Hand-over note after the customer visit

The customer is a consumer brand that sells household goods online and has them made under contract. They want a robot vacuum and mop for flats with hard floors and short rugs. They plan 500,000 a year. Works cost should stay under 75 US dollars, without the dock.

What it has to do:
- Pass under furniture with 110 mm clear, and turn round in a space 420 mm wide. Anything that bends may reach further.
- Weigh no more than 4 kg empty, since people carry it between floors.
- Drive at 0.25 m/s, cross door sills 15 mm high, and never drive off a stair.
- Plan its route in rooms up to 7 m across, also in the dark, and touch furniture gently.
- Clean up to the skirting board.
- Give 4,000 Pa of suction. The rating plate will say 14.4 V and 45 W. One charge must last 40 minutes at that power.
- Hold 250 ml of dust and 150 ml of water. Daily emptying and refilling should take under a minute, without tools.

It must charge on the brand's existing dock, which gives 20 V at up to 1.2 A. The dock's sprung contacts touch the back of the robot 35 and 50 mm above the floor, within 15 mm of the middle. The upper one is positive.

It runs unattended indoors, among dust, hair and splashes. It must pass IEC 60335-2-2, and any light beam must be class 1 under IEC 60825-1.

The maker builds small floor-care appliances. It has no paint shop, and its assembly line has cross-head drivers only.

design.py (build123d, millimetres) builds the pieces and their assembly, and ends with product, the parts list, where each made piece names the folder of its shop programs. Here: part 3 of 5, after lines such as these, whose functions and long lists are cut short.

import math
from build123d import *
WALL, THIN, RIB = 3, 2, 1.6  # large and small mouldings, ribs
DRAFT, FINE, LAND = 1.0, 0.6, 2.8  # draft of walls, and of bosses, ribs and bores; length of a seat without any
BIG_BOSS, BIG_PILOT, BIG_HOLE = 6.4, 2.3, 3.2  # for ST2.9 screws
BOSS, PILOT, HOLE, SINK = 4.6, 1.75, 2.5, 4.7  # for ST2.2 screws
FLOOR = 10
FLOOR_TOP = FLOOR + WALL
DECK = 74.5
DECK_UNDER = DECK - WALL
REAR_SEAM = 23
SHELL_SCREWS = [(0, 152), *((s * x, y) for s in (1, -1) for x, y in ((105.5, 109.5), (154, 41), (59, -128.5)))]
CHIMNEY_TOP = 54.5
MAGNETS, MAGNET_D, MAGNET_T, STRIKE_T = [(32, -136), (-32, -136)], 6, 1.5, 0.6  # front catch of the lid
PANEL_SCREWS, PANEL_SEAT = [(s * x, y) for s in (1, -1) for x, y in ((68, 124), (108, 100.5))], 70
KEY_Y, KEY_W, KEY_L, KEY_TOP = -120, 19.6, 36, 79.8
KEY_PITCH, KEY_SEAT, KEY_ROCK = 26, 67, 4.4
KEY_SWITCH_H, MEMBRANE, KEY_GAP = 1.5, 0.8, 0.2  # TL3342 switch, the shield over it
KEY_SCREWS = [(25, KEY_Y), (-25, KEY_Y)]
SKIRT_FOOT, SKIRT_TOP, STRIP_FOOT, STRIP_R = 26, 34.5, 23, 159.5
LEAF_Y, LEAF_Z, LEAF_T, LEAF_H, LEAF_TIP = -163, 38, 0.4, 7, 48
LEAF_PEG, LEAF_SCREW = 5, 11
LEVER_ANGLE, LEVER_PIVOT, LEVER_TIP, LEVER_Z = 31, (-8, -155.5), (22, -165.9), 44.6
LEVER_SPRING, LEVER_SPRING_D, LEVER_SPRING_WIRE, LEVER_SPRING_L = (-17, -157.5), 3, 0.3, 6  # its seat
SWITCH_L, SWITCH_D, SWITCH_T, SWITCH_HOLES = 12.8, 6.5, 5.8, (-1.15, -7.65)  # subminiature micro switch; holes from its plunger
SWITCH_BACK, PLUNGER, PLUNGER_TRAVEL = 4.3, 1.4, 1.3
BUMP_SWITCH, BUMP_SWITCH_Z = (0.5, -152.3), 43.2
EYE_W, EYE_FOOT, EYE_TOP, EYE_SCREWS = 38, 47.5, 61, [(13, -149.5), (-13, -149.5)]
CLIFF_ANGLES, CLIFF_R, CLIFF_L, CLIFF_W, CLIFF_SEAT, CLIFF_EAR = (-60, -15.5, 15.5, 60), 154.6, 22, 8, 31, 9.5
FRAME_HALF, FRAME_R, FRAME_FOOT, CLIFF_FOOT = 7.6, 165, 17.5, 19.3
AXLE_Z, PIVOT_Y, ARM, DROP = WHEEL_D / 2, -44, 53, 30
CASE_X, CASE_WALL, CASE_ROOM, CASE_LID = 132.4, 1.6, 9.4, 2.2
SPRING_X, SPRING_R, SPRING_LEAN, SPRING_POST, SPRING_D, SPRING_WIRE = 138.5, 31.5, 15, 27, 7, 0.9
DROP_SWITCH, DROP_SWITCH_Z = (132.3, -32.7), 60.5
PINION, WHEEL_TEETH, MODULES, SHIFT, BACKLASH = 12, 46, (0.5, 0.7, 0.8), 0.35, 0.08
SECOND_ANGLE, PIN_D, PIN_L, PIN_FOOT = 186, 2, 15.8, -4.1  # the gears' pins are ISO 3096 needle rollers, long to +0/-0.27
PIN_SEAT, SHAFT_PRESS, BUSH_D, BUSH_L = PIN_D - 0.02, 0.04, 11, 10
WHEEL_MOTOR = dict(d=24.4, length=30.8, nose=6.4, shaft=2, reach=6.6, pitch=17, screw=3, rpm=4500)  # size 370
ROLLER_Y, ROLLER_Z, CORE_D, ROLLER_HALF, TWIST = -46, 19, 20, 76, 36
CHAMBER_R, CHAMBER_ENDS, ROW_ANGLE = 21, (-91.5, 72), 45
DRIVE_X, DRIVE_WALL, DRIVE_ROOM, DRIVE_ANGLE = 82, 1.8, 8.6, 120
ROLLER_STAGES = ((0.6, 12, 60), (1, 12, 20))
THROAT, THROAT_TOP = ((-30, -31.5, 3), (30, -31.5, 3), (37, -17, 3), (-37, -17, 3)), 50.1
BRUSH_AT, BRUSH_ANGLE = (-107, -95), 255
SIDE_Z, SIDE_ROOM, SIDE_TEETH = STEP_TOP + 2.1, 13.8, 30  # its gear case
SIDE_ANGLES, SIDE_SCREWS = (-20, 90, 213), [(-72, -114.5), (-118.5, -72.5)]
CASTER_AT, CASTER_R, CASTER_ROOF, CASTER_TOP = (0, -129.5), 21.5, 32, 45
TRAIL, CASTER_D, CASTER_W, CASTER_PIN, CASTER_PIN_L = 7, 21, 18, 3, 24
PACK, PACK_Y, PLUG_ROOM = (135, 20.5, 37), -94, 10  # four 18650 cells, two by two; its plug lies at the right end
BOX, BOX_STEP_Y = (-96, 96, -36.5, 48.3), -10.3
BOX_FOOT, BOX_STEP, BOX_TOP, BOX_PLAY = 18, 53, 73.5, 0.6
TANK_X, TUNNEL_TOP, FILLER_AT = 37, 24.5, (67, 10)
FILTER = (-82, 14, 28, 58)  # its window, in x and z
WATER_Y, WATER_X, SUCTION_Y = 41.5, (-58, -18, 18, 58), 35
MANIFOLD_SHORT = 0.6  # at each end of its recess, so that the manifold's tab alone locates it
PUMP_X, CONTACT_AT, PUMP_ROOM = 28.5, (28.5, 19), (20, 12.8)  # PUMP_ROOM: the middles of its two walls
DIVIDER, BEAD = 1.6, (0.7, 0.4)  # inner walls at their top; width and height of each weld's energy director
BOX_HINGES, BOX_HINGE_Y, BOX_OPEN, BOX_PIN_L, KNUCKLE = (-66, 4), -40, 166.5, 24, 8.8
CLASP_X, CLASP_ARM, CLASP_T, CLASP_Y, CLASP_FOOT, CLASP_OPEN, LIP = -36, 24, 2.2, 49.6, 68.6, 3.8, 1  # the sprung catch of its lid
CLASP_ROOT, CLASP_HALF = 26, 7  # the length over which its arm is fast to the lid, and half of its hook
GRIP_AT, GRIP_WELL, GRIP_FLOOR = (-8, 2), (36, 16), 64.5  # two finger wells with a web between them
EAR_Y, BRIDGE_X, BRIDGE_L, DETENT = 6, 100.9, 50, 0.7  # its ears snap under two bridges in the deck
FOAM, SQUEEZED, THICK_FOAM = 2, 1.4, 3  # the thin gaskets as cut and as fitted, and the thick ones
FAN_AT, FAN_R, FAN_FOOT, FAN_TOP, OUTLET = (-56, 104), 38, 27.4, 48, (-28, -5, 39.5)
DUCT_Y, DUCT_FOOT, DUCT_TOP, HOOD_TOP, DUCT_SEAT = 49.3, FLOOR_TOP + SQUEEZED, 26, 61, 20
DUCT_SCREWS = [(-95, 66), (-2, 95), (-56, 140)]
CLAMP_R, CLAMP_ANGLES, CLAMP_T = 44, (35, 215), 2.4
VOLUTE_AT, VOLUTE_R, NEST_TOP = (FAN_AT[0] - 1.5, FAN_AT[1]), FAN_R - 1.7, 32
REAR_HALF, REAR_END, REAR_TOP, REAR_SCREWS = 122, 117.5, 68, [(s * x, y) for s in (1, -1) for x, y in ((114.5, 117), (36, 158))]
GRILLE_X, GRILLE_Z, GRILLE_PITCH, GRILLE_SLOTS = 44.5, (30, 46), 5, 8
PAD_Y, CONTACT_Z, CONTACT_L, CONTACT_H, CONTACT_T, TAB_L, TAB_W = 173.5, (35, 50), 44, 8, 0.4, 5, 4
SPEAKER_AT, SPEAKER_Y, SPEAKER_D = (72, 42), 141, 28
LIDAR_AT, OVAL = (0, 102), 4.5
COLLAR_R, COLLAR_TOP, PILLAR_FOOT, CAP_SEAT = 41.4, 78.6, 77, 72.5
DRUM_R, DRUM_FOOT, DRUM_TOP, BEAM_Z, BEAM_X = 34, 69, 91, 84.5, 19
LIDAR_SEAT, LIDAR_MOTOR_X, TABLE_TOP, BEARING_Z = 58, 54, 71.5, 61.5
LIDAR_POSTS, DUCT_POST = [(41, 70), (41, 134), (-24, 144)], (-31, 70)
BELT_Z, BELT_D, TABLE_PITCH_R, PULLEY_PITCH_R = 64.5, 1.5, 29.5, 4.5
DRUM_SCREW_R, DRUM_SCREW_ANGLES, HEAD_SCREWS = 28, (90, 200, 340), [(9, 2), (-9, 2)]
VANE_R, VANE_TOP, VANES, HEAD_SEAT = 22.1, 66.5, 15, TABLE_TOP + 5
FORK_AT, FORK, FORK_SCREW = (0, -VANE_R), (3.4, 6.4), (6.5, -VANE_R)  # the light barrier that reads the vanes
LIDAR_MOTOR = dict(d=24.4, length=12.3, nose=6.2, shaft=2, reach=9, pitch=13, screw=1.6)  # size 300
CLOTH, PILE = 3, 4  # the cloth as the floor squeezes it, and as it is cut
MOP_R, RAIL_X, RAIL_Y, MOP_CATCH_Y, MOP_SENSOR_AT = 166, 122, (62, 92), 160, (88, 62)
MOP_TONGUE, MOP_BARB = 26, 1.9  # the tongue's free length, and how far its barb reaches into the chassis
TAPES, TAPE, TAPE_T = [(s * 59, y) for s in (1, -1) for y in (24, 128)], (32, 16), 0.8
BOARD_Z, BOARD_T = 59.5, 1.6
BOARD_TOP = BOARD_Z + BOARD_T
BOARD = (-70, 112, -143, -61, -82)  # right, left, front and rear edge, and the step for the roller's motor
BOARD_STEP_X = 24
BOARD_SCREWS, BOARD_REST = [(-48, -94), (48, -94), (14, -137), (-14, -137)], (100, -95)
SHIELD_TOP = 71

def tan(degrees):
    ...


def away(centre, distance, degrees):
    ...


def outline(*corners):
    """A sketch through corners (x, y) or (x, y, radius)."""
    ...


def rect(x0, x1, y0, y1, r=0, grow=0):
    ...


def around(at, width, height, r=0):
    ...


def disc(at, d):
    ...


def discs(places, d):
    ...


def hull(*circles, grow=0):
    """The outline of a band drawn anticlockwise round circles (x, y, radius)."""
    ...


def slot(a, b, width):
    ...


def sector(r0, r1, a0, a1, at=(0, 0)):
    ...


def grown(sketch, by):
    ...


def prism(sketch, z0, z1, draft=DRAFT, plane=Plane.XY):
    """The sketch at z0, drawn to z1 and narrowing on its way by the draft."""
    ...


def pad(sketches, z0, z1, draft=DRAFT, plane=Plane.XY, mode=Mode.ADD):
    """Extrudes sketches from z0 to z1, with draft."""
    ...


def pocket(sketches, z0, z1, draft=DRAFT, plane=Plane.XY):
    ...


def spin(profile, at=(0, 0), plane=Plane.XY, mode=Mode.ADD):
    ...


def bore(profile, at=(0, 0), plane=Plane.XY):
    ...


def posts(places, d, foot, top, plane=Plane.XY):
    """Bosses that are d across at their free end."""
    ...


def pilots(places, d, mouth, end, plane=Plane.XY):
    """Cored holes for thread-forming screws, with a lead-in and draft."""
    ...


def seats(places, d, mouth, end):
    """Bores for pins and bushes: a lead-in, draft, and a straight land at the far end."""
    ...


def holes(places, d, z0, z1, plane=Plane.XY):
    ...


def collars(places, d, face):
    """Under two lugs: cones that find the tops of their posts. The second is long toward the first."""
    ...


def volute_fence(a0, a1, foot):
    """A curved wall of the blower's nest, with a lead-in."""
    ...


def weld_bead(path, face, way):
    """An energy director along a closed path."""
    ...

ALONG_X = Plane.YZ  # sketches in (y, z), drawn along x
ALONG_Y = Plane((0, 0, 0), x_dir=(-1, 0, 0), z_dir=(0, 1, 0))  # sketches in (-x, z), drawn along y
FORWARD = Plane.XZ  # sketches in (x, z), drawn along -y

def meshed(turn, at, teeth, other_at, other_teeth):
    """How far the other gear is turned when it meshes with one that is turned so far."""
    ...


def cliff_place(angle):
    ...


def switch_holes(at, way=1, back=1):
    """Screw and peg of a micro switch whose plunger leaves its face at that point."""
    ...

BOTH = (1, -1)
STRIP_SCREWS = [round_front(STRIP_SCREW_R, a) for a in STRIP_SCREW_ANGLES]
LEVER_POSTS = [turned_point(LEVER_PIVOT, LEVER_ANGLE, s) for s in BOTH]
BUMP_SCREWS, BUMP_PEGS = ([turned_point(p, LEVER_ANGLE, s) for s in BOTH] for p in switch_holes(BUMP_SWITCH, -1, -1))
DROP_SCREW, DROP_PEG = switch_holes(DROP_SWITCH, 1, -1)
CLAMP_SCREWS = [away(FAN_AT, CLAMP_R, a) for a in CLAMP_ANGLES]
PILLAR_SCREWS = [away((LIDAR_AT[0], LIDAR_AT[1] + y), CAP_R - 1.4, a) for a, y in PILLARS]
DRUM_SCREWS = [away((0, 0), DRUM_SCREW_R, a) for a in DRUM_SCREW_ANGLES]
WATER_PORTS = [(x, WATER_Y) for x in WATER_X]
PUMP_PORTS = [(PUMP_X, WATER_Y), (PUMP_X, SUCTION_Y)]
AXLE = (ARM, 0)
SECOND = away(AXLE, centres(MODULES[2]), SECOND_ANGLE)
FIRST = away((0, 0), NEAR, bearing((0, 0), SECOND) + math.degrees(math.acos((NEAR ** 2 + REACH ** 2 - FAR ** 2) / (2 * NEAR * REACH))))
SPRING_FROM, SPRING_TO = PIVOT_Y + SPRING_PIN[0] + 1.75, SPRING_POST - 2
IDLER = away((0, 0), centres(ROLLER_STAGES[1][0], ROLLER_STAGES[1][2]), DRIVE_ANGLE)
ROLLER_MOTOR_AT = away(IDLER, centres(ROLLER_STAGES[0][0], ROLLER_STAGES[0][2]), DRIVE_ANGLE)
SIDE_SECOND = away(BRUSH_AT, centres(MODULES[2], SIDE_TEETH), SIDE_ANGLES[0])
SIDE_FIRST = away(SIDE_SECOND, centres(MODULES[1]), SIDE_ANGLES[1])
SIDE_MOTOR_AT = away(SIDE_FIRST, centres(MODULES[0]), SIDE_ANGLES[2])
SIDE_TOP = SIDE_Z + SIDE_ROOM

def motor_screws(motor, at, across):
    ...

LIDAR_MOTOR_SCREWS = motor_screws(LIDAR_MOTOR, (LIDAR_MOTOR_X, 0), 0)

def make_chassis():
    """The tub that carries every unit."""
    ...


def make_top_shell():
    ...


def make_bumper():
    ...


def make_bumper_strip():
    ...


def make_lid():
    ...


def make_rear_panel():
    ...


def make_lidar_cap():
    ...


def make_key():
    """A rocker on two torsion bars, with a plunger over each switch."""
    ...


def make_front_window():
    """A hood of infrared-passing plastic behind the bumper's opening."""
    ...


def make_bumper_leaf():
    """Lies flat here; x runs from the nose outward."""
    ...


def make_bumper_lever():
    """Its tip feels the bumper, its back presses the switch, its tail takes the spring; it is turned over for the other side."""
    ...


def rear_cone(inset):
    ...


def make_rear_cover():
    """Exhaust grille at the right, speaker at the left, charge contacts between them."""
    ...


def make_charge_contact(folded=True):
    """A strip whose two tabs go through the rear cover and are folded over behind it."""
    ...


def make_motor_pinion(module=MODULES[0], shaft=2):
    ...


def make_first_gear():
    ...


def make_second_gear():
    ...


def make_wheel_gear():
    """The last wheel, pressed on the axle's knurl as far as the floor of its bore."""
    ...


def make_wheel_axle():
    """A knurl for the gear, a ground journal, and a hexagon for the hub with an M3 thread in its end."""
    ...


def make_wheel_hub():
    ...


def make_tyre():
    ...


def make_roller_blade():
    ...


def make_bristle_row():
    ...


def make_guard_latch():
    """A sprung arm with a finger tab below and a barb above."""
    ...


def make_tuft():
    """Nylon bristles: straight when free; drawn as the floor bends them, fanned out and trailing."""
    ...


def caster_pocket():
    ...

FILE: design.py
def make_caster_fork():
    with BuildPart() as fork:
        top = CASTER_ROOF - 3
        pad(disc((0, 0), 50), 6, top, 0)
        bore([(0, 8.8), (15.2, 8.8), (18.5, 15.5), (18.8, top + 1), (0, top + 1)])
        pad(around((0, TRAIL), CASTER_W + 5, CASTER_D + 5, 4), CASTER_D + 4.2, 8, -FINE)
        pad([rect(s * 10, s * 22, TRAIL - 2.6, TRAIL + 2.6) for s in BOTH], CASTER_D / 2 + 3, 8, -FINE)
        spin([(0, 7), (16.4, 7, 3), (20.3, 15, 6), (20.7, top + 1), (0, top + 1)], mode=Mode.INTERSECT)
        posts([(0, 0)], 8, CASTER_D + 3, CASTER_ROOF - 0.8)
        add(caster_pocket(), mode=Mode.SUBTRACT)
        seats([(0, 0)], 3.92, CASTER_D + 2.4, CASTER_ROOF - 0.8)
        # The axle snaps in from below, so that the roller pulls out for cleaning
        z, neck, half = CASTER_D / 2, CASTER_PIN / 2 - 0.2, CASTER_PIN_L / 2 + 0.5
        lead_in = outline(*((TRAIL + s * y, z - drop) for s in BOTH for y, drop in ((neck, 0), (neck, 1.3), (neck + 1.4, 4.5))[::s]))
        pocket([disc((TRAIL, z), CASTER_PIN), lead_in], -half, half, 0, ALONG_X)
    return fork.part


def make_caster_roller():
    with BuildPart() as roller:
        r, half = CASTER_D / 2, CASTER_W / 2
        crown = Edge.make_three_point_arc((r - 1.6, -half), (r, 0), (r - 1.6, half))
        spin(Face(Wire([crown, *Wire.make_polygon([(r - 1.6, half), (3.4, half), (3.3, half + 0.4), (0, half + 0.4), (0, -half - 0.4),
                                                   (3.3, -half - 0.4), (3.4, -half), (r - 1.6, -half)], close=False).edges()])))
        for s in BOTH:
            bore([(3.6, s * (half + 0.1)), (3.8, s), (r - 3.5, s), (r - 3.3, s * (half + 0.1))])
        for s in BOTH:
            bore([(0, 0), (1.58, 0), (1.58 + half * tan(FINE), s * half), (2.1, s * (half + 0.5)), (0, s * (half + 0.5))])
    return roller.part


STEM_FOOT, STEM_GROOVE, STEM_TOP = CASTER_D + 2.4, CASTER_TOP + 0.15, CASTER_TOP + 2.6


def make_caster_stem():
    with BuildPart() as stem:
        spin([(0, STEM_FOOT - 1.4), (3.3, STEM_FOOT - 1.4, 0.4), (3.3, STEM_FOOT), (2, STEM_FOOT),
              (2, STEM_GROOVE), (1.6, STEM_GROOVE), (1.6, STEM_GROOVE + 0.65),
              (2, STEM_GROOVE + 0.65), (2, STEM_TOP - 0.3), (1.7, STEM_TOP), (0, STEM_TOP)])
    return stem.part


# ---------------------------------------------------------------- lidar; built about its own axis

def lidar_sketch(grow=0):
    return hull((0, 0, 37.4), (LIDAR_MOTOR_X, 0, 14), grow=grow)


def lidar_ears():
    return [(x - LIDAR_AT[0], y - LIDAR_AT[1]) for x, y in (*LIDAR_POSTS, DUCT_POST)]


def make_lidar_base():
    with BuildPart() as base:
        floor = LIDAR_SEAT + THIN
        pad(lidar_sketch(), LIDAR_SEAT, DRUM_FOOT + 1.2, FINE)
        pad([slot(at, (at[0] / 2, at[1] / 2), 8.4) for at in lidar_ears()], LIDAR_SEAT, floor, 0)
        collars(lidar_ears()[:2], BOSS, LIDAR_SEAT)
        pocket(lidar_sketch(-1.7), DRUM_FOOT + 2, floor, FINE)
        # Spigot and shoulder for the bearing; the ring of vanes that the angle sensor counts, the narrow one for zero
        pad(disc((0, 0), 22.8), floor, BEARING_Z, 8)
        spin([(0, BEARING_Z), (9.94, BEARING_Z), (9.94, BEARING_Z + LAND), (9.88, BEARING_Z + 6.6), (9.6, BEARING_Z + 6.9), (0, BEARING_Z + 6.9)])
        pad([sector(VANE_R - 0.7, VANE_R + 0.7, a, a + (90 if a == 0 else 180) / VANES) for a in range(0, 360, 360 // VANES)], floor, VANE_TOP, FINE)
        pocket(disc((0, 0), 16.2), LIDAR_SEAT - 1, BEARING_Z + 8, FINE)
        holes([(LIDAR_MOTOR_X, 0)], LIDAR_MOTOR["nose"] + 0.1, LIDAR_SEAT - 1, floor + 1)
        holes(LIDAR_MOTOR_SCREWS, 1.9, LIDAR_SEAT - 1, floor + 1)
        holes(lidar_ears(), HOLE, LIDAR_SEAT - 1, floor + 1)
    return base.part


def belt_groove(r):
    """A V that takes the round belt, whose middle runs at radius r."""
    return [(r + 0.2, BELT_Z - 0.98), (r - BELT_D / 2, BELT_Z - 0.43), (r - BELT_D / 2, BELT_Z + 0.43), (r + 0.2, BELT_Z + 0.98)]


def make_lidar_table():
    """Deck, bearing seat and belt rim in one."""
    with BuildPart() as table:
        deck, foot, rim = TABLE_TOP - THIN, BEARING_Z + 0.3, TABLE_PITCH_R
        spin([(0, TABLE_TOP), (0, deck), (14.4, deck), (14.6, BEARING_Z + 7), (16.07, BEARING_Z + 7), (16.07, BEARING_Z + 7 - LAND),
              (16.13, foot + 0.3), (16.4, foot), (17.9, foot), (18.1, deck),
              (rim - 2.4, deck), (rim - 2.2, foot), (rim + 0.2, foot), *belt_groove(rim), (rim + 0.2, deck), (DRUM_R - 1.9, deck), (DRUM_R - 1.95, TABLE_TOP)])
        posts(DRUM_SCREWS, BOSS, TABLE_TOP - 1, DRUM_TOP - 4)
        posts([*HEAD_SCREWS, FORK_SCREW], BOSS, TABLE_TOP - 1, HEAD_SEAT)
        pilots(DRUM_SCREWS, PILOT, DRUM_TOP - 4, TABLE_TOP + 4)
        pilots([*HEAD_SCREWS, FORK_SCREW], PILOT, HEAD_SEAT, TABLE_TOP - 0.8)
        pocket(around(FORK_AT, FORK[0] + 0.2, FORK[1] + 0.2), deck, TABLE_TOP, -10)
        holes([(0, 0)], 6, deck - 1, TABLE_TOP + 1)
    return table.part


def drum_windows():
    """The laser's small window and the receiver's wide one."""
    return [prism(slot((-BEAM_X - 0.5, BEAM_Z), (-BEAM_X + 0.5, BEAM_Z), 8), DRUM_R + 1, 16, DRAFT, ALONG_Y),
            prism(slot((BEAM_X - 3, BEAM_Z - 0.8), (BEAM_X + 2, BEAM_Z - 0.8), 11), DRUM_R + 1, 16, DRAFT, ALONG_Y)]


def make_lidar_drum():
    with BuildPart() as drum:
        spin([(0, DRUM_TOP), (DRUM_R - 1.7, DRUM_TOP), (DRUM_R - 0.6, DRUM_TOP - 1.2), (DRUM_R - 0.4, COLLAR_TOP + 0.8, 2),
              (DRUM_R + 0.6, COLLAR_TOP - 1, 1.5), (DRUM_R + 0.7, DRUM_FOOT), (DRUM_R - 1.7, DRUM_FOOT),
              (DRUM_R - 2.1, DRUM_TOP - 1.5), (0, DRUM_TOP - 1.5)])
        pad(discs(DRUM_SCREWS, 7), DRUM_TOP - 4, DRUM_TOP - 1, 0)
        holes(DRUM_SCREWS, SINK, DRUM_TOP - 2.4, DRUM_TOP + 1)
        holes(DRUM_SCREWS, HOLE, DRUM_TOP - 5, DRUM_TOP)
        pocket(rect(2, 22, -22, -6, 3), DRUM_TOP + 1, DRUM_TOP - 2, 0)
        add(drum_windows(), mode=Mode.SUBTRACT)
    return drum.part


def make_lidar_pulley():
    with BuildPart() as pulley:
        r = PULLEY_PITCH_R
        spin([(0, BELT_Z - 2.2), (r + 0.2, BELT_Z - 2.2), *belt_groove(r), (r + 0.2, BELT_Z + 2.2), (0, BELT_Z + 2.2)])
        seats([(0, 0)], LIDAR_MOTOR["shaft"] - SHAFT_PRESS, BELT_Z - 2.2, BELT_Z + 2.2)
    return pulley.part


# ---------------------------------------------------------------- air way

def duct_sketches(grow):
    """Plans of the low run and of the hood, grown from their inside."""
    x0, x1, front = FILTER[0] - 1.5 - grow, FILTER[1] + 1.5 + grow, DUCT_Y + THIN - grow
    run = outline((x0, front), (x1, front), (x1, 60 + grow, 2 + grow), (FAN_AT[0] + 17 + grow, FAN_AT[1] + 28 + grow, 24 + grow),
                  (x0, FAN_AT[1] + 28 + grow, 26 + grow))
    return run, rect(x0, x1, front, 60 + grow)


def duct_shape(grow):
    run, hood = duct_sketches(grow)
    return prism(run, DUCT_FOOT, DUCT_TOP - THIN + grow).fuse(prism(hood, DUCT_FOOT, HOOD_TOP - THIN + grow))


def duct_window():
    x0, x1, z0, z1 = FILTER
    return prism(rect(-x1, -x0, z0, z1, 2), DUCT_Y - 1, DUCT_Y + 4, DRAFT, ALONG_Y)


def make_air_duct():
    """Leads from the filter down along the floor to the fan's inlet; the chassis closes it below."""
    with BuildPart() as duct:
        add(duct_shape(THIN))
        pad(rect(FILTER[0] - 6.6, FILTER[1] + 6.6, DUCT_Y, DUCT_Y + 3.4), DUCT_FOOT, HOOD_TOP + 2.6)
        pad([slot(at, ((at[0] + FAN_AT[0]) / 2, (at[1] + 85) / 2), 9.6) for at in DUCT_SCREWS], DUCT_SEAT, DUCT_SEAT + THIN, 0)
        collars(DUCT_SCREWS[::2], BIG_BOSS - 0.6, DUCT_SEAT)
        volute_fence(240, 295, DUCT_TOP - 1)
        posts([DUCT_POST], BOSS, DUCT_TOP - 1, LIDAR_SEAT)
        add([duct_shape(0), duct_window()], mode=Mode.SUBTRACT)
        holes([FAN_AT], 36, DUCT_TOP - 4, DUCT_TOP + 1)
        holes(DUCT_SCREWS, BIG_HOLE, DUCT_SEAT - 1, DUCT_SEAT + 3)
        pilots([DUCT_POST], PILOT, LIDAR_SEAT, LIDAR_SEAT - 9)
    return duct.part


def make_duct_gasket():
    with BuildPart() as gasket:
        x0, x1, z0, z1 = FILTER
        pad(rect(x0, x1, z0, z1, 1, 5.2), 0, THICK_FOAM, 0)
        pocket(rect(x0, x1, z0, z1, 1, 0.6), -1, 4, 0)
    return gasket.part


def make_floor_gasket():
    with BuildPart() as gasket:
        pad(duct_sketches(THIN + 0.6)[0], 0, FOAM, 0)
        pocket(duct_sketches(-0.6)[0], -1, 3, 0)
    return gasket.part


def make_fan_ring():
    with BuildPart() as ring:
        pad(disc((0, 0), 52), 0, FOAM, 0)
        holes([(0, 0)], 36, -1, 3)
    return ring.part


def make_fan_clamp():
    """Presses the blower on its foam ring, and centres it by the stator."""
    with BuildPart() as clamp:
        a0, a1 = CLAMP_ANGLES
        pad([sector(24.2, 35, a0 - 20, a1 + 20, FAN_AT), *(slot(at, away(FAN_AT, 30, a), 7.5) for at, a in zip(CLAMP_SCREWS, CLAMP_ANGLES))],
            FAN_TOP, FAN_TOP + CLAMP_T, 0)
        holes(CLAMP_SCREWS, BIG_HOLE, FAN_TOP - 1, FAN_TOP + 4)
    return clamp.part


def boot_shape(grow):
    """A collar on the fan's outlet that flares toward the grille."""
    x0, x1, y = FAN_AT[0] + OUTLET[0], FAN_AT[0] + OUTLET[1], FAN_AT[1] + OUTLET[2]
    collar, wide = y - (3 if grow > 0 else 4), -GRILLE_X + 0.5 + grow
    plan = outline((x0 - grow, collar), (x1 + grow, collar), (x1 + grow, y + 2 - grow / 2), (wide, y + 13 - grow / 2), (wide, 180), (x0 - grow, 180))
    return prism(plan, FAN_FOOT + 1 - grow, FAN_TOP - 2 + grow, 0)


def make_exhaust_boot():
    with BuildPart() as boot:
        add(boot_shape(1.2))
        add(boot_shape(-0.5), mode=Mode.SUBTRACT)
        add(rear_cone(WALL - 0.5), mode=Mode.INTERSECT)
    return boot.part


# ---------------------------------------------------------------- dust and water box

def box_shape(inset):
    upper = prism(rect(*BOX, 6, -inset), BOX_TOP, BOX_FOOT + inset)
    return (upper - prism(rect(-120, 120, -60, BOX_STEP_Y + inset), BOX_STEP + inset, BOX_FOOT - 1, -DRAFT)).solid()


def manifold_sketch(grow, short=0):
    x, y = WATER_X[-1] + 4.5 + grow - short, 3.4 + grow
    return outline((-x, WATER_Y - y), (PUMP_X - 4.6 - grow, WATER_Y - y), (PUMP_X - 4.6 - grow, SUCTION_Y - y), (TANK_X + 12 + grow, SUCTION_Y - y),
                   (TANK_X + 12 + grow, WATER_Y - y), (x, WATER_Y - y), (x, WATER_Y + y), (-x, WATER_Y + y))


def channels(width):
    """From the pump to the nozzles, and from the tank to the pump."""
    return [slot(WATER_PORTS[0], WATER_PORTS[-1], width), slot(PUMP_PORTS[1], (TANK_X + 8, SUCTION_Y), width)]


def box_windows():
    """What the side cores form: the filter's window and the holes of the hinge pins."""
    x0, x1, z0, z1 = FILTER
    return [prism(rect(-x1, -x0, z0, z1, 2), BOX[3] + 1, BOX[3] - 3.3, DRAFT, ALONG_Y),
            *(prism(disc((BOX_HINGE_Y, BOX_TOP - 0.5), PIN_D - 0.01), x - BOX_PIN_L / 2 - 2, x + BOX_PIN_L / 2 + 2, 0, ALONG_X) for x in BOX_HINGES)]


def make_box():
    with BuildPart() as box:
        add(box_shape(0))
        add(box_shape(THIN), mode=Mode.SUBTRACT)
        # Walls of the tank and of the pump's closed room, guides of the filter, tunnel of the water channels, neck of the inlet
        (px, py), half = PUMP_ROOM, DIVIDER / 2
        inside = [prism(rect(TANK_X - half, TANK_X + half, -60, 60), BOX_TOP, BOX_FOOT, -0.55),
                  prism(outline((px - half, 60), (px - half, py - half), (TANK_X, py - half), (TANK_X, py + half), (px + half, py + half), (px + half, 60)),
                        BOX_TOP, BOX_FOOT, -0.55),
                  prism(rect(FILTER[0] - 6.4, FILTER[0] - 5.2, 31.2, 60), BOX_TOP - 12, BOX_FOOT, -0.55),
                  *(prism(rect(x, x + way * 4.5, 31.2, 32.4), BOX_TOP - 12.5, BOX_FOOT, -0.55) for x, way in ((FILTER[0] - 5.6, 1), (FILTER[1] + 5.6, -1))),
                  prism(rect(FILTER[0] - 5.6, WATER_X[-1] + 6, WATER_Y - 5, 60), TUNNEL_TOP, BOX_FOOT, -DRAFT),
                  prism(manifold_sketch(1.5), TUNNEL_TOP, BOX_FOOT, 0),
                  prism(grown(outline(*THROAT), 0.6) & rect(-34.5, 34.5, -60, 0), BOX_STEP + 7, BOX_STEP, -DRAFT)]
        for feature in inside:
            add(feature & box_shape(1))
        pocket(grown(outline(*THROAT), -1) & rect(-33, 33, -60, 0), BOX_STEP - 1, BOX_STEP + 8)
        pocket(rect(FILTER[0] - 4, -WATER_X[-1] - 7, WATER_Y - 3, WATER_Y + 3.4), BOX_FOOT - 1, TUNNEL_TOP - THIN)
        pocket(manifold_sketch(0.05), BOX_FOOT - 1, BOX_FOOT + 1.5 + BEAD[1], 0)
        pocket(channels(4), BOX_FOOT, TUNNEL_TOP - THIN)
        holes([*PUMP_PORTS, (TANK_X + 8, SUCTION_Y)], 3.1, BOX_FOOT + 2, TUNNEL_TOP + 1)
        pocket(around(CONTACT_AT, 10.08, 6.08), BOX_FOOT - 1, BOX_FOOT + 3, 0)
        lug = outline((BOX[2] + 1, BOX_TOP), (BOX_HINGE_Y + 2, BOX_TOP), (BOX_HINGE_Y + 1.2, BOX_TOP + 1.8, 1), (BOX_HINGE_Y - 2.4, BOX_TOP + 1.8, 1.6),
                      (BOX_HINGE_Y - 2.3, BOX_TOP - 2.9, 1.6), (BOX[2] + 1, BOX_TOP - 3.2))
        for x in BOX_HINGES:
            for s in BOTH:
                pad(lug, x + s * (KNUCKLE + 0.2), x + s * BOX_PIN_L / 2, 0, ALONG_X)
        # Lip for the lid's catch; an ear at each end with a ramp both ways
        pad(rect(CLASP_X - CLASP_HALF - 1, CLASP_X + CLASP_HALF + 1, BOX[3] - 1, BOX[3] + LIP), BOX_TOP, BOX_TOP - THIN, 0)
        tip, nose = BRIDGE_X + DETENT, DECK_UNDER - DETENT
        ear = [(BOX[1] - 1, BOX_TOP), (BRIDGE_X - 0.4, BOX_TOP), (BRIDGE_X, DECK_UNDER), (tip, nose), (BRIDGE_X - 0.6, nose - 2.2), (BOX[1] - 1, nose - 2.2)]
        for s in BOTH:
            add(prism(outline(*((s * x, z) for x, z in ear)), -EAR_Y - 3, -EAR_Y + 3, 0, FORWARD) & prism(around((s * BOX[1], EAR_Y), 20, 2.6), BOX_TOP,
                                                                                                          BOX_STEP, FINE))
        add(box_windows(), mode=Mode.SUBTRACT)
    return box.part


def dust_mouth(inset):
    """The opening of the dust room."""
    x0, y0, y1, r = BOX[0] + THIN + inset, BOX[2] + THIN + inset, BOX[3] - THIN - inset, max(-inset, 0)
    x1, px, py = (v - DIVIDER / 2 - inset for v in (TANK_X, *PUMP_ROOM))
    return outline((x0, y0, 4 - inset), (x1, y0, r), (x1, py, r), (px, py, max(inset, 0)), (px, y1, r), (x0, y1, 4 - inset))


def make_box_lid():
    with BuildPart() as lid:
        x0, _, y0, y1 = BOX
        x1, px, py = (v - DIVIDER / 2 - 0.3 for v in (TANK_X, *PUMP_ROOM))
        pad(outline((x0, y0, 6), (x1, y0), (x1, py), (px, py), (px, y1), (x0, y1, 6)), BOX_TOP, BOX_TOP + THIN)
        # Rim for the gasket; ribs that hold the filter down and back
        pad(dust_mouth(1.9), BOX_TOP, BOX_TOP - LAND, 0)
        pocket(dust_mouth(3.2), BOX_TOP - 3, BOX_TOP)
        finger = outline((31, BOX_TOP + 1), (31.2, BOX_TOP - 10), (32.6, BOX_TOP - 10), (33.5, BOX_TOP - 7.4), (38, BOX_TOP - 7.4), (38.2, BOX_TOP + 1))
        for x in (FILTER[0] + 10, (FILTER[0] + FILTER[1]) / 2, FILTER[1] - 10):
            add(prism(finger, x - 2, x + 2, 0, ALONG_X) & prism(around((x, 35), 1.6, 12), BOX_TOP + 1, BOX_TOP - 11, FINE))
        # Finger wells
        pad(around(GRIP_AT, GRIP_WELL[0] + 2 * THIN, 2 * (GRIP_WELL[1] + THIN) + 2.6, 7), BOX_TOP + 1, GRIP_FLOOR - THIN)
        pocket([around((GRIP_AT[0], GRIP_AT[1] + s * (GRIP_WELL[1] / 2 + 1.3)), *GRIP_WELL, 5) for s in BOTH], BOX_TOP + THIN, GRIP_FLOOR)
        # The catch: an arm beside the rear edge with a hook under the box's lip. Its long root and a deep rib take the pull on the grip
        root, hook, top = CLASP_X - CLASP_ARM - CLASP_ROOT, BOX_TOP - THIN - 0.15, BOX_TOP + THIN
        pad(rect(root + 0.2, CLASP_X - CLASP_ARM, y1 - 1, CLASP_Y + 1), BOX_TOP, top, 0)
        for edge in (CLASP_FOOT, top):
            pad(rect(root, CLASP_X + CLASP_HALF + 1, CLASP_Y, CLASP_Y + CLASP_T), BOX_TOP, edge, FINE)
        pad(rect(CLASP_X - CLASP_HALF, CLASP_X + CLASP_HALF, CLASP_Y, CLASP_Y + 1), hook, BOX_TOP, 0)
        pad(outline((CLASP_Y + 1, hook), (y1 + 0.2, hook), (y1 + 0.2, hook - 0.6), (CLASP_Y, CLASP_FOOT), (CLASP_Y + 1, CLASP_FOOT)),
            CLASP_X - CLASP_HALF, CLASP_X + CLASP_HALF, 0, ALONG_X)
        pad(rect(root - 2, FILTER[1], y1 - THIN - 3.6, y1 - THIN - 2.1), BOX_TOP, BOX_TOP - 6.5, FINE)
        knuckle = outline((y0 + 1, BOX_TOP + THIN), (BOX_HINGE_Y - 2.5, BOX_TOP + THIN, 2.2), (BOX_HINGE_Y - 2.4, BOX_TOP - 3, 2.2),
                          (BOX_HINGE_Y + 2.4, BOX_TOP - 3, 2.2), (BOX_HINGE_Y + 2.5, BOX_TOP + 0.1), (y0 + 1, BOX_TOP + 0.1))
        for x in BOX_HINGES:
            pad(knuckle, x - KNUCKLE, x + KNUCKLE, 0, ALONG_X)
            pocket([rect(x + s * KNUCKLE, x + s * (BOX_PIN_L / 2 + 0.4), y0 - 1, y0 + 0.5) for s in BOTH], BOX_TOP - 1, BOX_TOP + 3, 0)
        holes([(BOX_HINGE_Y, BOX_TOP - 0.5)], PIN_D + 0.15, x0, TANK_X, ALONG_X)
    return lid.part


def make_lid_gasket():
    """Squeezed between the lid's rim and the box's wall."""
    with BuildPart() as gasket:
        pad(dust_mouth(-0.75), 0, THICK_FOAM, 0)
        pocket(dust_mouth(1.9), -1, 4, 0)
    return gasket.part


def make_filter_gasket():
    with BuildPart() as gasket:
        pad(rect(*FILTER, 1, 3.2), 0, FOAM, 0)
        pocket(rect(*FILTER, 1), -1, 3, 0)
    return gasket.part


def make_tank_top():
    """Closes the tank and the pump's room. It stands on an energy director over the middle of every wall, drawn before the weld sinks it by 0.25."""
    with BuildPart() as top:
        (_, x1, y0, y1), (x, px, py) = BOX, (v - DIVIDER / 2 for v in (TANK_X, *PUMP_ROOM))
        under = BOX_TOP + BEAD[1]
        pad(outline((x, y0), (x1, y0, 6), (x1, y1, 6), (px, y1), (px, py), (x, py)), under, BOX_TOP + THIN)
        pad(rect(TANK_X + 1, x1 - 2.15, y0 + 2.15, y1 - 2.15, 4), BOX_TOP + 1, BOX_TOP - 2, 2)
        pocket(rect(TANK_X + 2.3, x1 - 3.45, y0 + 3.45, y1 - 3.45, 2.7), BOX_TOP - 2.1, under)
        weld_bead(outline((TANK_X, y0 + 1), (x1 - 1, y0 + 1, 5), (x1 - 1, y1 - 1, 5), (TANK_X, y1 - 1)), under, -1)
        weld_bead(rect(PUMP_ROOM[0], TANK_X, PUMP_ROOM[1], y1 - 1), under, -1)
        pad(slot(FILLER_AT, (FILLER_AT[0], FILLER_AT[1] - 8), 25), BOX_TOP + 1, BOX_TOP - THIN, 2)
        pocket(slot(FILLER_AT, (FILLER_AT[0], FILLER_AT[1] - 8), 21), BOX_TOP + 3, BOX_TOP)
        holes([FILLER_AT], 14, BOX_TOP - 3, BOX_TOP + 1)
    return top.part


def make_filler_plug():
    with BuildPart() as plug:
        pad(slot((0, 0), (0, -5), 19), 0, 1.6, 0)
        spin([(0, 0), (7.25, 0), (7.25, -3.5), (6.6, -4.5), (5.2, -4.5), (5.2, -0.01), (0, -0.01)])
        holes([(0, 0)], 1, -1, 2)  # vent
    return plug.part


def make_manifold():
    """Closes the two water channels from below and carries the four nozzles. It stands on an energy director round each channel, drawn before the weld sinks it by 0.25."""
    with BuildPart() as manifold:
        pad(manifold_sketch(0, MANIFOLD_SHORT), BOX_FOOT, BOX_FOOT + 1.5, 0)
        pad(discs(WATER_PORTS, 4.2), BOX_FOOT, FLOOR_TOP - 0.5, 1.5)
        pocket(discs(WATER_PORTS, 1.6), BOX_FOOT + 2, FLOOR_TOP - 1, FINE)
        for path in channels(5.2):
            weld_bead(path, BOX_FOOT + 1.5, 1)
    return manifold.part


def make_port_grommet():
    with BuildPart() as grommet:
        spin([(1.6, FLOOR), (3.35, FLOOR), (3.35, FLOOR_TOP), (5, FLOOR_TOP), (5, BOX_FOOT - WALL),
              (2.3, BOX_FOOT - WALL), (1.75, BOX_FOOT - WALL - 1), (1.75, FLOOR_TOP - 1)])
    return grommet.part


# ---------------------------------------------------------------- mop and shield

def mop_sketch(grow=0):
    front = outline((-103 - grow, 12 - grow, 12), (103 + grow, 12 - grow, 12), (103 + grow, 51 - grow, 8), (200, 51 - grow),
                    (200, 200), (-200, 200), (-200, 51 - grow), (-103 - grow, 51 - grow, 8))
    plate = (front & disc((0, 0), 2 * (MOP_R + grow))).face()
    return plate.fillet_2d(8, [v for v in plate.vertices() if abs(v.X) > 150])


def make_mop_holder():
    """Slides in from the rear on two rails; a sprung tongue catches in the chassis."""
    with BuildPart() as holder:
        plate, top = CLOTH + THIN, FLOOR - 0.3
        pad(mop_sketch(), CLOTH, top)
        pocket(mop_sketch(-1.8), top + 0.1, plate)
        pad([*(rect(x - 0.7, x + 0.7, 13, math.sqrt(MOP_R ** 2 - x * x) - 1.2) for x in (-80, -38, 38, 80)), rect(-102, 102, 88.3, 89.7)], plate - 1, top, FINE)
        for s in BOTH:
            pocket(rect(s * (RAIL_X - 0.3), s * (RAIL_X + 8), 45, 56), top + 1, plate + 0.05, FINE)
            pad([rect(s * (RAIL_X - 2.4), s * (RAIL_X - 0.3), 52, RAIL_Y[1] + 2.2), rect(s * (RAIL_X - 2), s * (RAIL_X + 8), RAIL_Y[1] + 0.1, RAIL_Y[1] + 2.2)],
                plate - 1, top, FINE)
            pad(rect(s * (RAIL_X - 1), s * (RAIL_X + 4.6), RAIL_Y[0] + 4, RAIL_Y[1] - 4), 7.3, top, 0)
            pocket(rect(s * (RAIL_X - 0.3), s * (RAIL_X + 5), RAIL_Y[0] + 3.6, RAIL_Y[1] - 3.6), CLOTH - 1, plate + 0.05, 0)
        # The tongue, which has room to dip above the cloth, its barb and its finger tab
        root = MOP_CATCH_Y - MOP_TONGUE
        pocket(rect(-9.2, 9.2, root, MOP_R + 1), top + 1, CLOTH - 1, FINE)
        pad(rect(-6.9, 6.9, root - 6, MOP_R + 8, 2), plate, plate + THIN, 0)
        pad(outline((MOP_CATCH_Y - 1, plate + 1), (MOP_CATCH_Y + 2.1, plate + 1), (MOP_CATCH_Y + 2, FLOOR), (MOP_CATCH_Y + 1.6, FLOOR + MOP_BARB),
                    (MOP_CATCH_Y + 0.9, FLOOR + MOP_BARB), (MOP_CATCH_Y - 0.9, FLOOR - 0.4)), -5, 5, 0, ALONG_X)
        pad(discs(WATER_PORTS, 9), plate - 1, top)
        pocket(discs(WATER_PORTS, 5.6), top + 1, CLOTH - 1)
        # Recesses for the hook-and-loop tape, and the seat of the magnet that tells the robot it is on
        pad([around(place, TAPE[0] + 4.6, TAPE[1] + 4.6, 2) for place in TAPES], plate - 1, plate + 2 * TAPE_T, 0)
        pocket([around(place, TAPE[0] + 1, TAPE[1] + 1, 1) for place in TAPES], CLOTH, CLOTH + 2 * TAPE_T, 0)
        pad(disc(MOP_SENSOR_AT, 9.4), plate - 1, top)
        holes([MOP_SENSOR_AT], MAGNET_D + 0.2, top - MAGNET_T, top)
        pocket(disc(MOP_SENSOR_AT, 5.6), CLOTH, top - MAGNET_T - 1.6)
    return holder.part


def make_mop_cloth():
    """Drawn as cut, and so 1 into its holder: the floor squeezes it by that quarter, with 5 to 8 N of the body's weight."""
    with BuildPart() as cloth:
        pad(mop_sketch(1.5), 0, PILE, 0)
    return cloth.part


def make_pack_pad():
    with BuildPart() as foam:
        pad(around((0, 0), 24, 16, 1), 0, FOAM, 0)
    return foam.part


def board_sketch():
    right, left, front, rear, step = BOARD
    return outline((right, rear, 2), (BOARD_STEP_X, rear, 2), (BOARD_STEP_X, step, 2), (left, step, 2), (left, -98, 2),
                   (76, -128, 2), (67, -121, 3), (52, -121, 3), (48, front, 3),
                   (-48, front, 3), (-52, -121, 3), (right, -121, 2))


def make_main_board():
    with BuildPart() as board:
        pad(board_sketch(), 0, BOARD_T, 0)
        holes(BOARD_SCREWS, 2.7, -1, 3)
    return board.part


def shield_sketch():
    return outline((-72, -62, 4), (23, -62, 3), (23, -83, 3), (110, -83, 4), (108, -98, 4), (80, -121, 4), (52, -121, 4),
                   (46, -138, 4), (0, -148, 60), (-46, -138, 4), (-52, -121, 4), (-72, -121, 4))

def key_well(grow=0):
    reach, ear = (KEY_L - KEY_W) / 2, KEY_SCREWS[0][0]
    return hull((0, KEY_Y - reach, 11.4), (ear, KEY_Y, 4.4), (0, KEY_Y + reach, 11.4), (-ear, KEY_Y, 4.4), grow=grow)


def make_board_shield():
    """A translucent splash cover under the deck; its two cups stretch over the heads of the board's screws.
    Under the key it dips as a closed well, whose thin floor lies over the switches and passes the lamps' light."""
    with BuildPart() as shield:
        pad(shield_sketch(), SHIELD_TOP - 3, SHIELD_TOP, 8)
        pocket(grown(shield_sketch(), -1.2), SHIELD_TOP - 3, SHIELD_TOP - 1.2, 8)
        pad(discs(BOARD_SCREWS[:2], 9.4), SHIELD_TOP - 0.5, BOARD_TOP, 4)
        pocket(discs(BOARD_SCREWS[:2], 7), SHIELD_TOP + 0.1, BOARD_TOP + 1, 4)
        holes(BOARD_SCREWS[:2], 4, BOARD_Z, BOARD_TOP + 2)
        floor = BOARD_TOP + KEY_SWITCH_H + KEY_GAP
        pad(key_well(1.1), floor, SHIELD_TOP - 0.5, -4)
        pocket(key_well(), floor + MEMBRANE, SHIELD_TOP + 0.1, -4)
    return shield.part


# ---------------------------------------------------------------- bought parts

def screw(d, length, head, high, point):
    with BuildPart() as part:
        spin([(0, -length), (d / 2 - point[0], -length), (d / 2, -length + point[1]), (d / 2, 0),
              (head / 2, 0), (head / 2, high * 0.55), (head * 0.32, high), (0, high)])
        pocket([around((0, 0), head * 0.5, head * 0.13), around((0, 0), head * 0.13, head * 0.5)], high + 1, high * 0.4, 0)
    return part.part


def tapping_screw(d, length):
    head, high = {2.2: (4.2, 1.83), 2.9: (5.5, 2.41)}[d]
    return screw(d, length, head, high, (d * 0.4, d * 0.8))


def machine_screw(d, length):
    head, high = {1.6: (3.2, 1.3), 2: (4, 1.6), 2.5: (5, 2.1), 3: (5.6, 2.4)}[d]
    return screw(d, length, head, high, (d * 0.12, d * 0.12))


def dowel(d, length, chamfer=None):
    with BuildPart() as pin:
        c = chamfer or d / 10
        spin([(0, 0), (d / 2 - c, 0), (d / 2, c), (d / 2, length - c), (d / 2 - c, length), (0, length)])
    return pin.part


def tube(outer, inner, length):
    with BuildPart() as ring:
        pad(disc((0, 0), outer), 0, length, 0)
        holes([(0, 0)], inner, -1, length + 1)
    return ring.part


def make_bush():
    with BuildPart() as bush:
        r = BUSH_D / 2 + 0.02
        spin([(4, 0), (r - 0.3, 0), (r, -0.3), (r, -BUSH_L), (7, -BUSH_L), (7, -BUSH_L - 0.8), (4, -BUSH_L - 0.8)])
    return bush.part


def make_wheel_spring():
    return tube(SPRING_D, SPRING_D - 2 * SPRING_WIRE, SPRING_TO - SPRING_FROM)


def make_lever_spring():
    return tube(LEVER_SPRING_D, LEVER_SPRING_D - 2 * LEVER_SPRING_WIRE, LEVER_SPRING_L)


def make_clip():
    with BuildPart() as clip:
        pad(disc((0, 0), 7), 0, 0.6, 0)
        pocket([disc((0, 0), 3.2), rect(0, 5, -1.35, 1.35)], -1, 1, 0)
    return clip.part


def motor_can(motor, encoder=False):
    """Face at z = 0, shaft toward +z, the two tapped holes on y, terminals at the back."""
    with BuildPart() as can:
        r, back, nose = motor["d"] / 2, -motor["length"], motor["nose"] / 2
        spin([(0, 1.4), (nose, 1.4), (nose, 0), (r, 0, 0.6), (r, back, 0.4), (3.2, back), (3.2, back - 1.2), (0, back - 1.2)])
        if encoder:
            pad(disc((0, 0), 22), back, back - 1.4, 0)
        else:
            pad([around((s * (r - 3), 0), 0.5, 2.2) for s in BOTH], back, back - 2.2, 0)
        holes([(0, 0)], motor["d"] - 8.2, back + 3, -4.6)
        holes([(0, 0)], motor["shaft"] + 0.06, back - 3, 2)
        holes(motor_screws(motor, (0, 0), 0), motor["screw"], -4.2, 1)
    return can.part


def motor_rotor(motor, encoder=False):
    with BuildPart() as rotor:
        back = -motor["length"]
        pad(disc((0, 0), motor["shaft"]), back - (4 if encoder else 1), motor["reach"], 0)
        pad(disc((0, 0), motor["d"] - 8.8), back + 3.15, -4.75, 0)
        if encoder:
            pad(disc((0, 0), 14), back - 2, back - 4.2, 0)
    return rotor.part


def motor_threads(motor):
    pitch = {1.6: 0.35, 2: 0.4, 2.5: 0.45, 3: 0.5}[motor["screw"]]
    return [{"male": False, "d": motor["screw"], "pitch": pitch, "from": [x, y, 0], "to": [x, y, -4.2]} for x, y in motor_screws(motor, (0, 0), 0)]


def make_blower():
    """Volute with its inlet below and a tangential outlet; stator and driver board on top."""
    with BuildPart() as blower:
        x0, x1, y = OUTLET
        pad(disc((VOLUTE_AT[0] - FAN_AT[0], 0), 2 * VOLUTE_R), FAN_FOOT, FAN_TOP, 0)
        fillet(blower.edges().group_by(Axis.Z)[0] + blower.edges().group_by(Axis.Z)[-1], 2)
        pad(rect(x0, x1, 15, y), FAN_FOOT + 1, FAN_TOP - 2, 0)
        pad(disc((0, 0), 48), FAN_TOP, FAN_TOP + 2.6, 0)
        pad(outline(*(away((0, 0), r, a) + (2,) for k in range(3) for r, a in ((19, 120 * k - 16), (19, 120 * k + 16), (10, 120 * k + 60)))),
            FAN_TOP + 2.6, FAN_TOP + 4.2, 0)
        pad(disc((0, 0), 8), FAN_TOP + 4, FAN_TOP + 6, 0)
        pad(around((-16, -9), 5, 10), FAN_TOP + 2.6, FAN_TOP + 6.5, 0)
        pocket([disc((-1, 0), 2 * FAN_R - 12), rect(x0 + 1.5, x1 - 1.5, 12, y + 1)], FAN_FOOT + 2.5, FAN_TOP - 3.5, 0)
        holes([(0, 0)], 30, FAN_FOOT - 1, FAN_FOOT + 3)
        holes([(0, 0)], 3.06, FAN_TOP - 4, FAN_TOP + 4.5)
    return blower.part


def make_impeller():
    with BuildPart() as impeller:
        top = FAN_TOP - 3.7
        spin([(0, top - 8), (3, top - 8), (10, top - 1.5), (27, top - 1.5), (27, top), (1.5, top), (1.5, FAN_TOP + 4.3), (0, FAN_TOP + 4.3)])
        pad([Rot(0, 0, a) * slot((13, 0), (22, 14), 1) for a in range(0, 360, 40)], FAN_FOOT + 2.8, top - 1, 0)
    return impeller.part


def make_micro_switch():
    """The plunger leaves its face at the origin, toward +y."""
    with BuildPart() as switch:
        pad(rect(2 - SWITCH_L, 2, -SWITCH_D, 0), -SWITCH_T / 2, SWITCH_T / 2, 0)
        holes(switch_holes((0, 0)), 2.3, -4, 4)
        pocket([rect(-0.65, 0.65, -0.8, 1), rect(-1.15, 1.15, -2.9, -0.8)], -1.5, 1.5, 0)
    return switch.part


def make_plunger():
    with BuildPart() as plunger:
        pad([rect(-0.6, 0.6, -1, PLUNGER, 0.5), rect(-1.1, 1.1, -1.4, -0.8)], -1.45, 1.45, 0)
    return plunger.part


def make_cliff_sensor():
    with BuildPart() as sensor:
        pad(around((0, 0), CLIFF_L, CLIFF_W, 1), CLIFF_SEAT, CLIFF_FOOT, 0)
        pad([around((0, 0.8), CLIFF_L + 2.4, CLIFF_W + 0.6, 1), slot((0, 0), (0, CLIFF_EAR), 6)], CLIFF_SEAT, CLIFF_SEAT + 1.6, 0)
        pad(around((0, 0), 8, 4), CLIFF_SEAT + 1, CLIFF_SEAT + 4.5, 0)
        pocket([around((s * 5, 0), 8.6, 5.6, 1) for s in BOTH], CLIFF_FOOT, CLIFF_FOOT + 0.8, 0)
        holes([(0, CLIFF_EAR)], HOLE, CLIFF_SEAT - 1, CLIFF_SEAT + 3)
    return sensor.part


def block(x, y, z, r=0):
    with BuildPart() as part:
        pad(around((0, 0), x, y, r), 0, z, 0)
    return part.part


def make_battery():
    """The pack, with its socket low on the right end, facing the hatch."""
    with BuildPart() as pack:
        pad(around((0, 0), *PACK[:2], 4), 0, PACK[2], 0)
        pad(rect(-PACK[0] / 2 - 8.5, -PACK[0] / 2 + 2, 2.5, 8.5), 10, 18, 0)
    return pack.part


def make_infrared_receiver():
    with BuildPart() as module:
        pad(rect(-14, 14, -157, -155.4), EYE_FOOT + 3, EYE_TOP - 1.5, 0)
        pad([rect(x - 2.6, x + 2.6, -160, -156) for x in (-9, 0, 9)], EYE_FOOT + 4, EYE_TOP - 1.5, 0)
    return module.part


def make_optical_head():
    """Laser, receiver lens and their board on one carrier."""
    with BuildPart() as head:
        seat = HEAD_SEAT
        pad(rect(-24.5, 24.5, -7, 12, 3), seat, seat + 2, 0)
        pad([rect(-22, 22, -7, -5), rect(-24, 24, 8, 11)], seat + 1, DRUM_TOP - 2, 0)
        pad(disc((-BEAM_X, BEAM_Z), 7), -6, 22, 0, ALONG_Y)
        pad(disc((BEAM_X, BEAM_Z - 0.4), 9.4), -6, 20.8, 0, ALONG_Y)
        holes(HEAD_SCREWS, HOLE, seat - 1, seat + 3)
    return head.part


def make_angle_sensor():
    """A light barrier on a small board; it hangs through the table and straddles the base's vanes."""
    with BuildPart() as sensor:
        pad(rect(-3.5, FORK_SCREW[0] + 3, -VANE_R - 4, -VANE_R + 4, 1), HEAD_SEAT, HEAD_SEAT + 1.6, 0)
        pad(around(FORK_AT, *FORK), HEAD_SEAT, VANE_TOP - 3.5, 0)
        pocket(around(FORK_AT, 6, 3), VANE_TOP - 4, VANE_TOP + 1.2, 0)
        holes([FORK_SCREW], HOLE, HEAD_SEAT - 1, HEAD_SEAT + 3)
    return sensor.part


def make_base_coil():
    """Board with the sending coil and the light receiver, in the lidar's spigot."""
    with BuildPart() as coil:
        pad(rect(-11, 26, -11, 11, 3), LIDAR_SEAT - 1.6, LIDAR_SEAT, 0)
        pad(disc((0, 0), 15.6), LIDAR_SEAT, BEARING_Z + 6, 0)
        holes([(0, 0)], 6, LIDAR_SEAT + 2, BEARING_Z + 7)
        pad(rect(21, 26, -6, 6), LIDAR_SEAT - 1, LIDAR_SEAT - 5.6, 0)
    return coil.part


def make_belt():
    with BuildPart() as belt:
        path = hull((0, 0, TABLE_PITCH_R), (LIDAR_MOTOR_X, 0, PULLEY_PITCH_R)).outer_wire()
        add(Solid.sweep(Face(Wire.make_circle(BELT_D / 2, Plane(path @ 0, z_dir=path % 0))), path))
    return belt.part


def make_filter():
    """Pleats in a frame; it stands on z = 0 with its back at y = 0."""
    with BuildPart() as pleated:
        x0, x1, z0, z1 = FILTER
        pad(rect(x0 - 4.4, x1 + 4.4, -11.2, 0), 0, 41.3, 0)
        for x in range(x0, x1, 4):
            pocket([outline((x, -11.3), (x + 3.4, -11.3), (x + 1.7, -1)), outline((x + 2.2, 0.1), (x + 5.2, 0.1), (x + 3.7, -9.6))],
                   z0 - TUNNEL_TOP, z1 - TUNNEL_TOP, 0)
    return pleated.part


def make_pump():
    with BuildPart() as pump:
        pad(rect(PUMP_X - 6.5, PUMP_X + 6.5, SUCTION_Y - 5, WATER_Y + 3.3, 2), TUNNEL_TOP, TUNNEL_TOP + 16, 0)
        pad(disc((PUMP_X, (SUCTION_Y + WATER_Y) / 2 - 1), 12), TUNNEL_TOP + 16, TUNNEL_TOP + 34, 0)
        pad(discs(PUMP_PORTS, 3), TUNNEL_TOP, TUNNEL_TOP - 2.5, 0)
        holes(PUMP_PORTS, 1.6, TUNNEL_TOP - 3, TUNNEL_TOP + 5)
        pocket(slot(*PUMP_PORTS, 3), TUNNEL_TOP + 4, TUNNEL_TOP + 7, 0)
    return pump.part


def make_speaker():
    with BuildPart() as speaker:
        r = SPEAKER_D / 2
        spin([(0, -2), (r - 2, -0.6), (r - 2, 0), (r, 0), (r, -2.6), (8, -4), (8, -6.5), (0, -6.5)])
    return speaker.part


def make_spring_pins():
    with BuildPart() as pins:
        pad(around((0, 0), 14, 8), FLOOR_TOP, BOX_FOOT - WALL, 0)
        pad(around((0, 0), 10, 6), FLOOR_TOP, BOX_FOOT - 0.6, 0)
        pad(discs([(-2.5, 0), (2.5, 0)], 1.6), BOX_FOOT - 1, BOX_FOOT, 0)
    return pins.part


def make_blade():
    """A cutting edge, bevelled on both sides, across the tool's hook."""
    with BuildPart() as blade:
        pad(outline((-2.5, 0.2), (0, 0), (6, 0), (6, 0.4), (0, 0.4)), -3.2, 3.2, 0, FORWARD)
    return blade.part


# ---------------------------------------------------------------- assembly

def at(point, z=0, turn=0):
    return Pos(point[0], point[1], z) * Rot(0, 0, turn)


def in_arm(side, point=(0, 0), z=0, turn=0):
    return Plane((side * CASE_X, PIVOT_Y, AXLE_Z), x_dir=(0, 1, 0), z_dir=(side, 0, 0)).location * at((point[0], side * point[1]), z, side * turn)


def in_drive(point=(0, 0), z=0, turn=0):
    return Pos(DRIVE_X, ROLLER_Y, ROLLER_Z) * ALONG_X.location * at(point, z, turn)


def on_roller(x=0, turn=0):
    return in_drive(z=x - DRIVE_X, turn=turn)


def in_lidar(point=(0, 0), z=0, turn=0):
    return at(LIDAR_AT) * at(point, z, turn)


def on_lever(side, point, z):
    return Rot(0, 0, side * LEVER_ANGLE) * Pos(side * point[0], point[1], z)


OVER = Rot(180, 0, 0)
LEAN = Rot(-DRAFT, 0, 0)

if __name__ == "__main__":
    second_turn = meshed(0, AXLE, WHEEL_TEETH, SECOND, PINION)
    first_turn = meshed(second_turn, SECOND, WHEEL_TEETH, FIRST, PINION)
    pinion_turn = meshed(first_turn, FIRST, WHEEL_TEETH, (0, 0), PINION)
    side_second_turn = meshed(BRUSH_ANGLE, BRUSH_AT, SIDE_TEETH, SIDE_SECOND, PINION)
    side_first_turn = meshed(side_second_turn, SIDE_SECOND, WHEEL_TEETH, SIDE_FIRST, PINION)
    side_pinion_turn = meshed(side_first_turn, SIDE_FIRST, WHEEL_TEETH, SIDE_MOTOR_AT, PINION)
    idler_turn = meshed(ROW_ANGLE, (0, 0), ROLLER_STAGES[1][2], IDLER, PINION)
    roller_pinion_turn = meshed(idler_turn, IDLER, ROLLER_STAGES[0][2], ROLLER_MOTOR_AT, PINION)

    small_short, small_middle, small_long = (tapping_screw(2.2, length) for length in (6.5, 9.5, 13))
    large_short, large_long = (tapping_screw(2.9, length) for length in (9.5, 13))
    m3, m25, m2, m16 = machine_screw(3, 5), machine_screw(2.5, 5), machine_screw(2, 4), machine_screw(1.6, 4)
    pinion, first_gear, second_gear, wheel_gear, hub, tyre = make_motor_pinion(), make_first_gear(), make_second_gear(), make_wheel_gear(), make_wheel_hub(), make_tyre()
    pin, bush, spring, washer = dowel(PIN_D, PIN_L), make_bush(), make_wheel_spring(), tube(6, 2.7, 0.5)
    axle, hub_washer, hub_screw, tape = make_wheel_axle(), tube(9, 3.2, 0.8), machine_screw(3, 6), block(*TAPE, TAPE_T, 1)
    lever_spring, hinge_pin = make_lever_spring(), dowel(PIN_D, BOX_PIN_L)
    wheel_motor, wheel_rotor = motor_can(WHEEL_MOTOR, True), motor_rotor(WHEEL_MOTOR, True)
    switch, plunger, sensor, leaf, lever = make_micro_switch(), make_plunger(), make_cliff_sensor(), make_bumper_leaf(), make_bumper_lever()
    blade, bristles, latch, tuft = make_roller_blade(), make_bristle_row(), make_guard_latch(), make_tuft()
    contact, grommet, foam = make_charge_contact(), make_port_grommet(), make_pack_pad()
    magnet, strike = dowel(MAGNET_D, MAGNET_T, 0.1), dowel(8, STRIKE_T, 0.1)

    drop_places = [Pos(s * DROP_SWITCH[0], DROP_SWITCH[1], DROP_SWITCH_Z + SWITCH_T / 2) * (OVER if s > 0 else Rot(0, 0, 180)) for s in BOTH]
    bump_places = [on_lever(s, BUMP_SWITCH, BUMP_SWITCH_Z + SWITCH_T / 2) * (Rot(0, 0, 180) if s > 0 else OVER) for s in BOTH]
    side_motor_place = at(SIDE_MOTOR_AT, SIDE_TOP + CASE_WALL, SIDE_ANGLES[2]) * OVER
    roller_motor_place = in_drive(ROLLER_MOTOR_AT, -DRIVE_WALL, DRIVE_ANGLE)
    lidar_motor_place = in_lidar((LIDAR_MOTOR_X, 0), LIDAR_SEAT)
    filter_place = Pos(0, BOX[3] - THIN - (BOX_TOP - TUNNEL_TOP) * tan(DRAFT) - SQUEEZED, TUNNEL_TOP) * LEAN
    here = Location()

    assembly = Compound(children=[
        here * make_chassis(),  # Chassis-1
        here * make_top_shell(),  # Top shell-1
        *[at(p, CHIMNEY_TOP - WALL) * OVER * large_long for p in SHELL_SCREWS],  # Shell screw
        here * make_lid(),  # Lid-1
        *[at(p, DECK - MAGNET_T) * magnet for p in MAGNETS],  # Magnet
        *[at(p, DECK + 0.1) * strike for p in MAGNETS],  # Strike plate
        here * make_rear_panel(),  # Rear panel-1
        *[at(p, PANEL_SEAT - THIN) * OVER * small_short for p in PANEL_SCREWS],  # Panel screw
        here * make_lidar_cap(),  # Lidar cap-1
        *[at(p, CAP_SEAT) * OVER * small_middle for p in PILLAR_SCREWS],  # Cap screw
        here * make_key(),  # Key-1
        *[at(p, KEY_SEAT - 1.4) * OVER * small_short for p in KEY_SCREWS],  # Key screw
        here * make_rear_cover(),  # Rear cover-1
        *[at(p, REAR_SEAM + THIN) * small_short for p in REAR_SCREWS],  # Rear screw
        *[Pos(0, PAD_Y, z) * ALONG_Y.location * contact for z in CONTACT_Z],  # Charge contact
        Pos(SPEAKER_AT[0], SPEAKER_Y, SPEAKER_AT[1]) * ALONG_Y.location * make_speaker(),  # Speaker-1

        here * make_bumper(),  # Bumper-1
        here * make_bumper_strip(),  # Bumper strip-1
        *[at(p, STRIP_FOOT + 1.5) * OVER * small_middle for p in STRIP_SCREWS],  # Strip screw
        *[Pos(0, LEAF_Y, LEAF_Z) * Rot(0, 90 - 90 * s, 0) * FORWARD.location * leaf for s in BOTH],  # Bumper leaf
        *[Pos(s * LEAF_SCREW, LEAF_Y - LEAF_T, LEAF_Z) * FORWARD.location * small_short for s in BOTH],  # Leaf screw
        *[on_lever(s, LEVER_PIVOT, LEVER_Z + 1.5) * Rot(0, 90 - 90 * s, 0) * lever for s in BOTH],  # Bumper lever
        *[on_lever(s, LEVER_SPRING, LEVER_Z + 1.5) * ALONG_Y.location * lever_spring for s in BOTH],  # Lever spring
        *[at(p, LEVER_Z + 3.2) * washer for p in LEVER_POSTS],  # Lever washer
        *[at(p, LEVER_Z + 3.7) * small_middle for p in LEVER_POSTS],  # Lever screw
        *[place * switch for place in bump_places + drop_places],  # Micro switch
        *[place * plunger for place in bump_places + drop_places],  # Switch plunger
        *[at(p, BUMP_SWITCH_Z + SWITCH_T) * small_long for p in BUMP_SCREWS],  # Switch screw
        *[at((s * DROP_SCREW[0], DROP_SCREW[1]), DROP_SWITCH_Z + SWITCH_T) * small_long for s in BOTH],  # Switch screw
        here * make_front_window(),  # Front window-1
        here * make_infrared_receiver(),  # Infrared receiver-1
        *[at(p, EYE_FOOT + 1.6) * small_short for p in EYE_SCREWS],  # Window screw
        *[cliff_place(a) * sensor for a in CLIFF_ANGLES],  # Cliff sensor
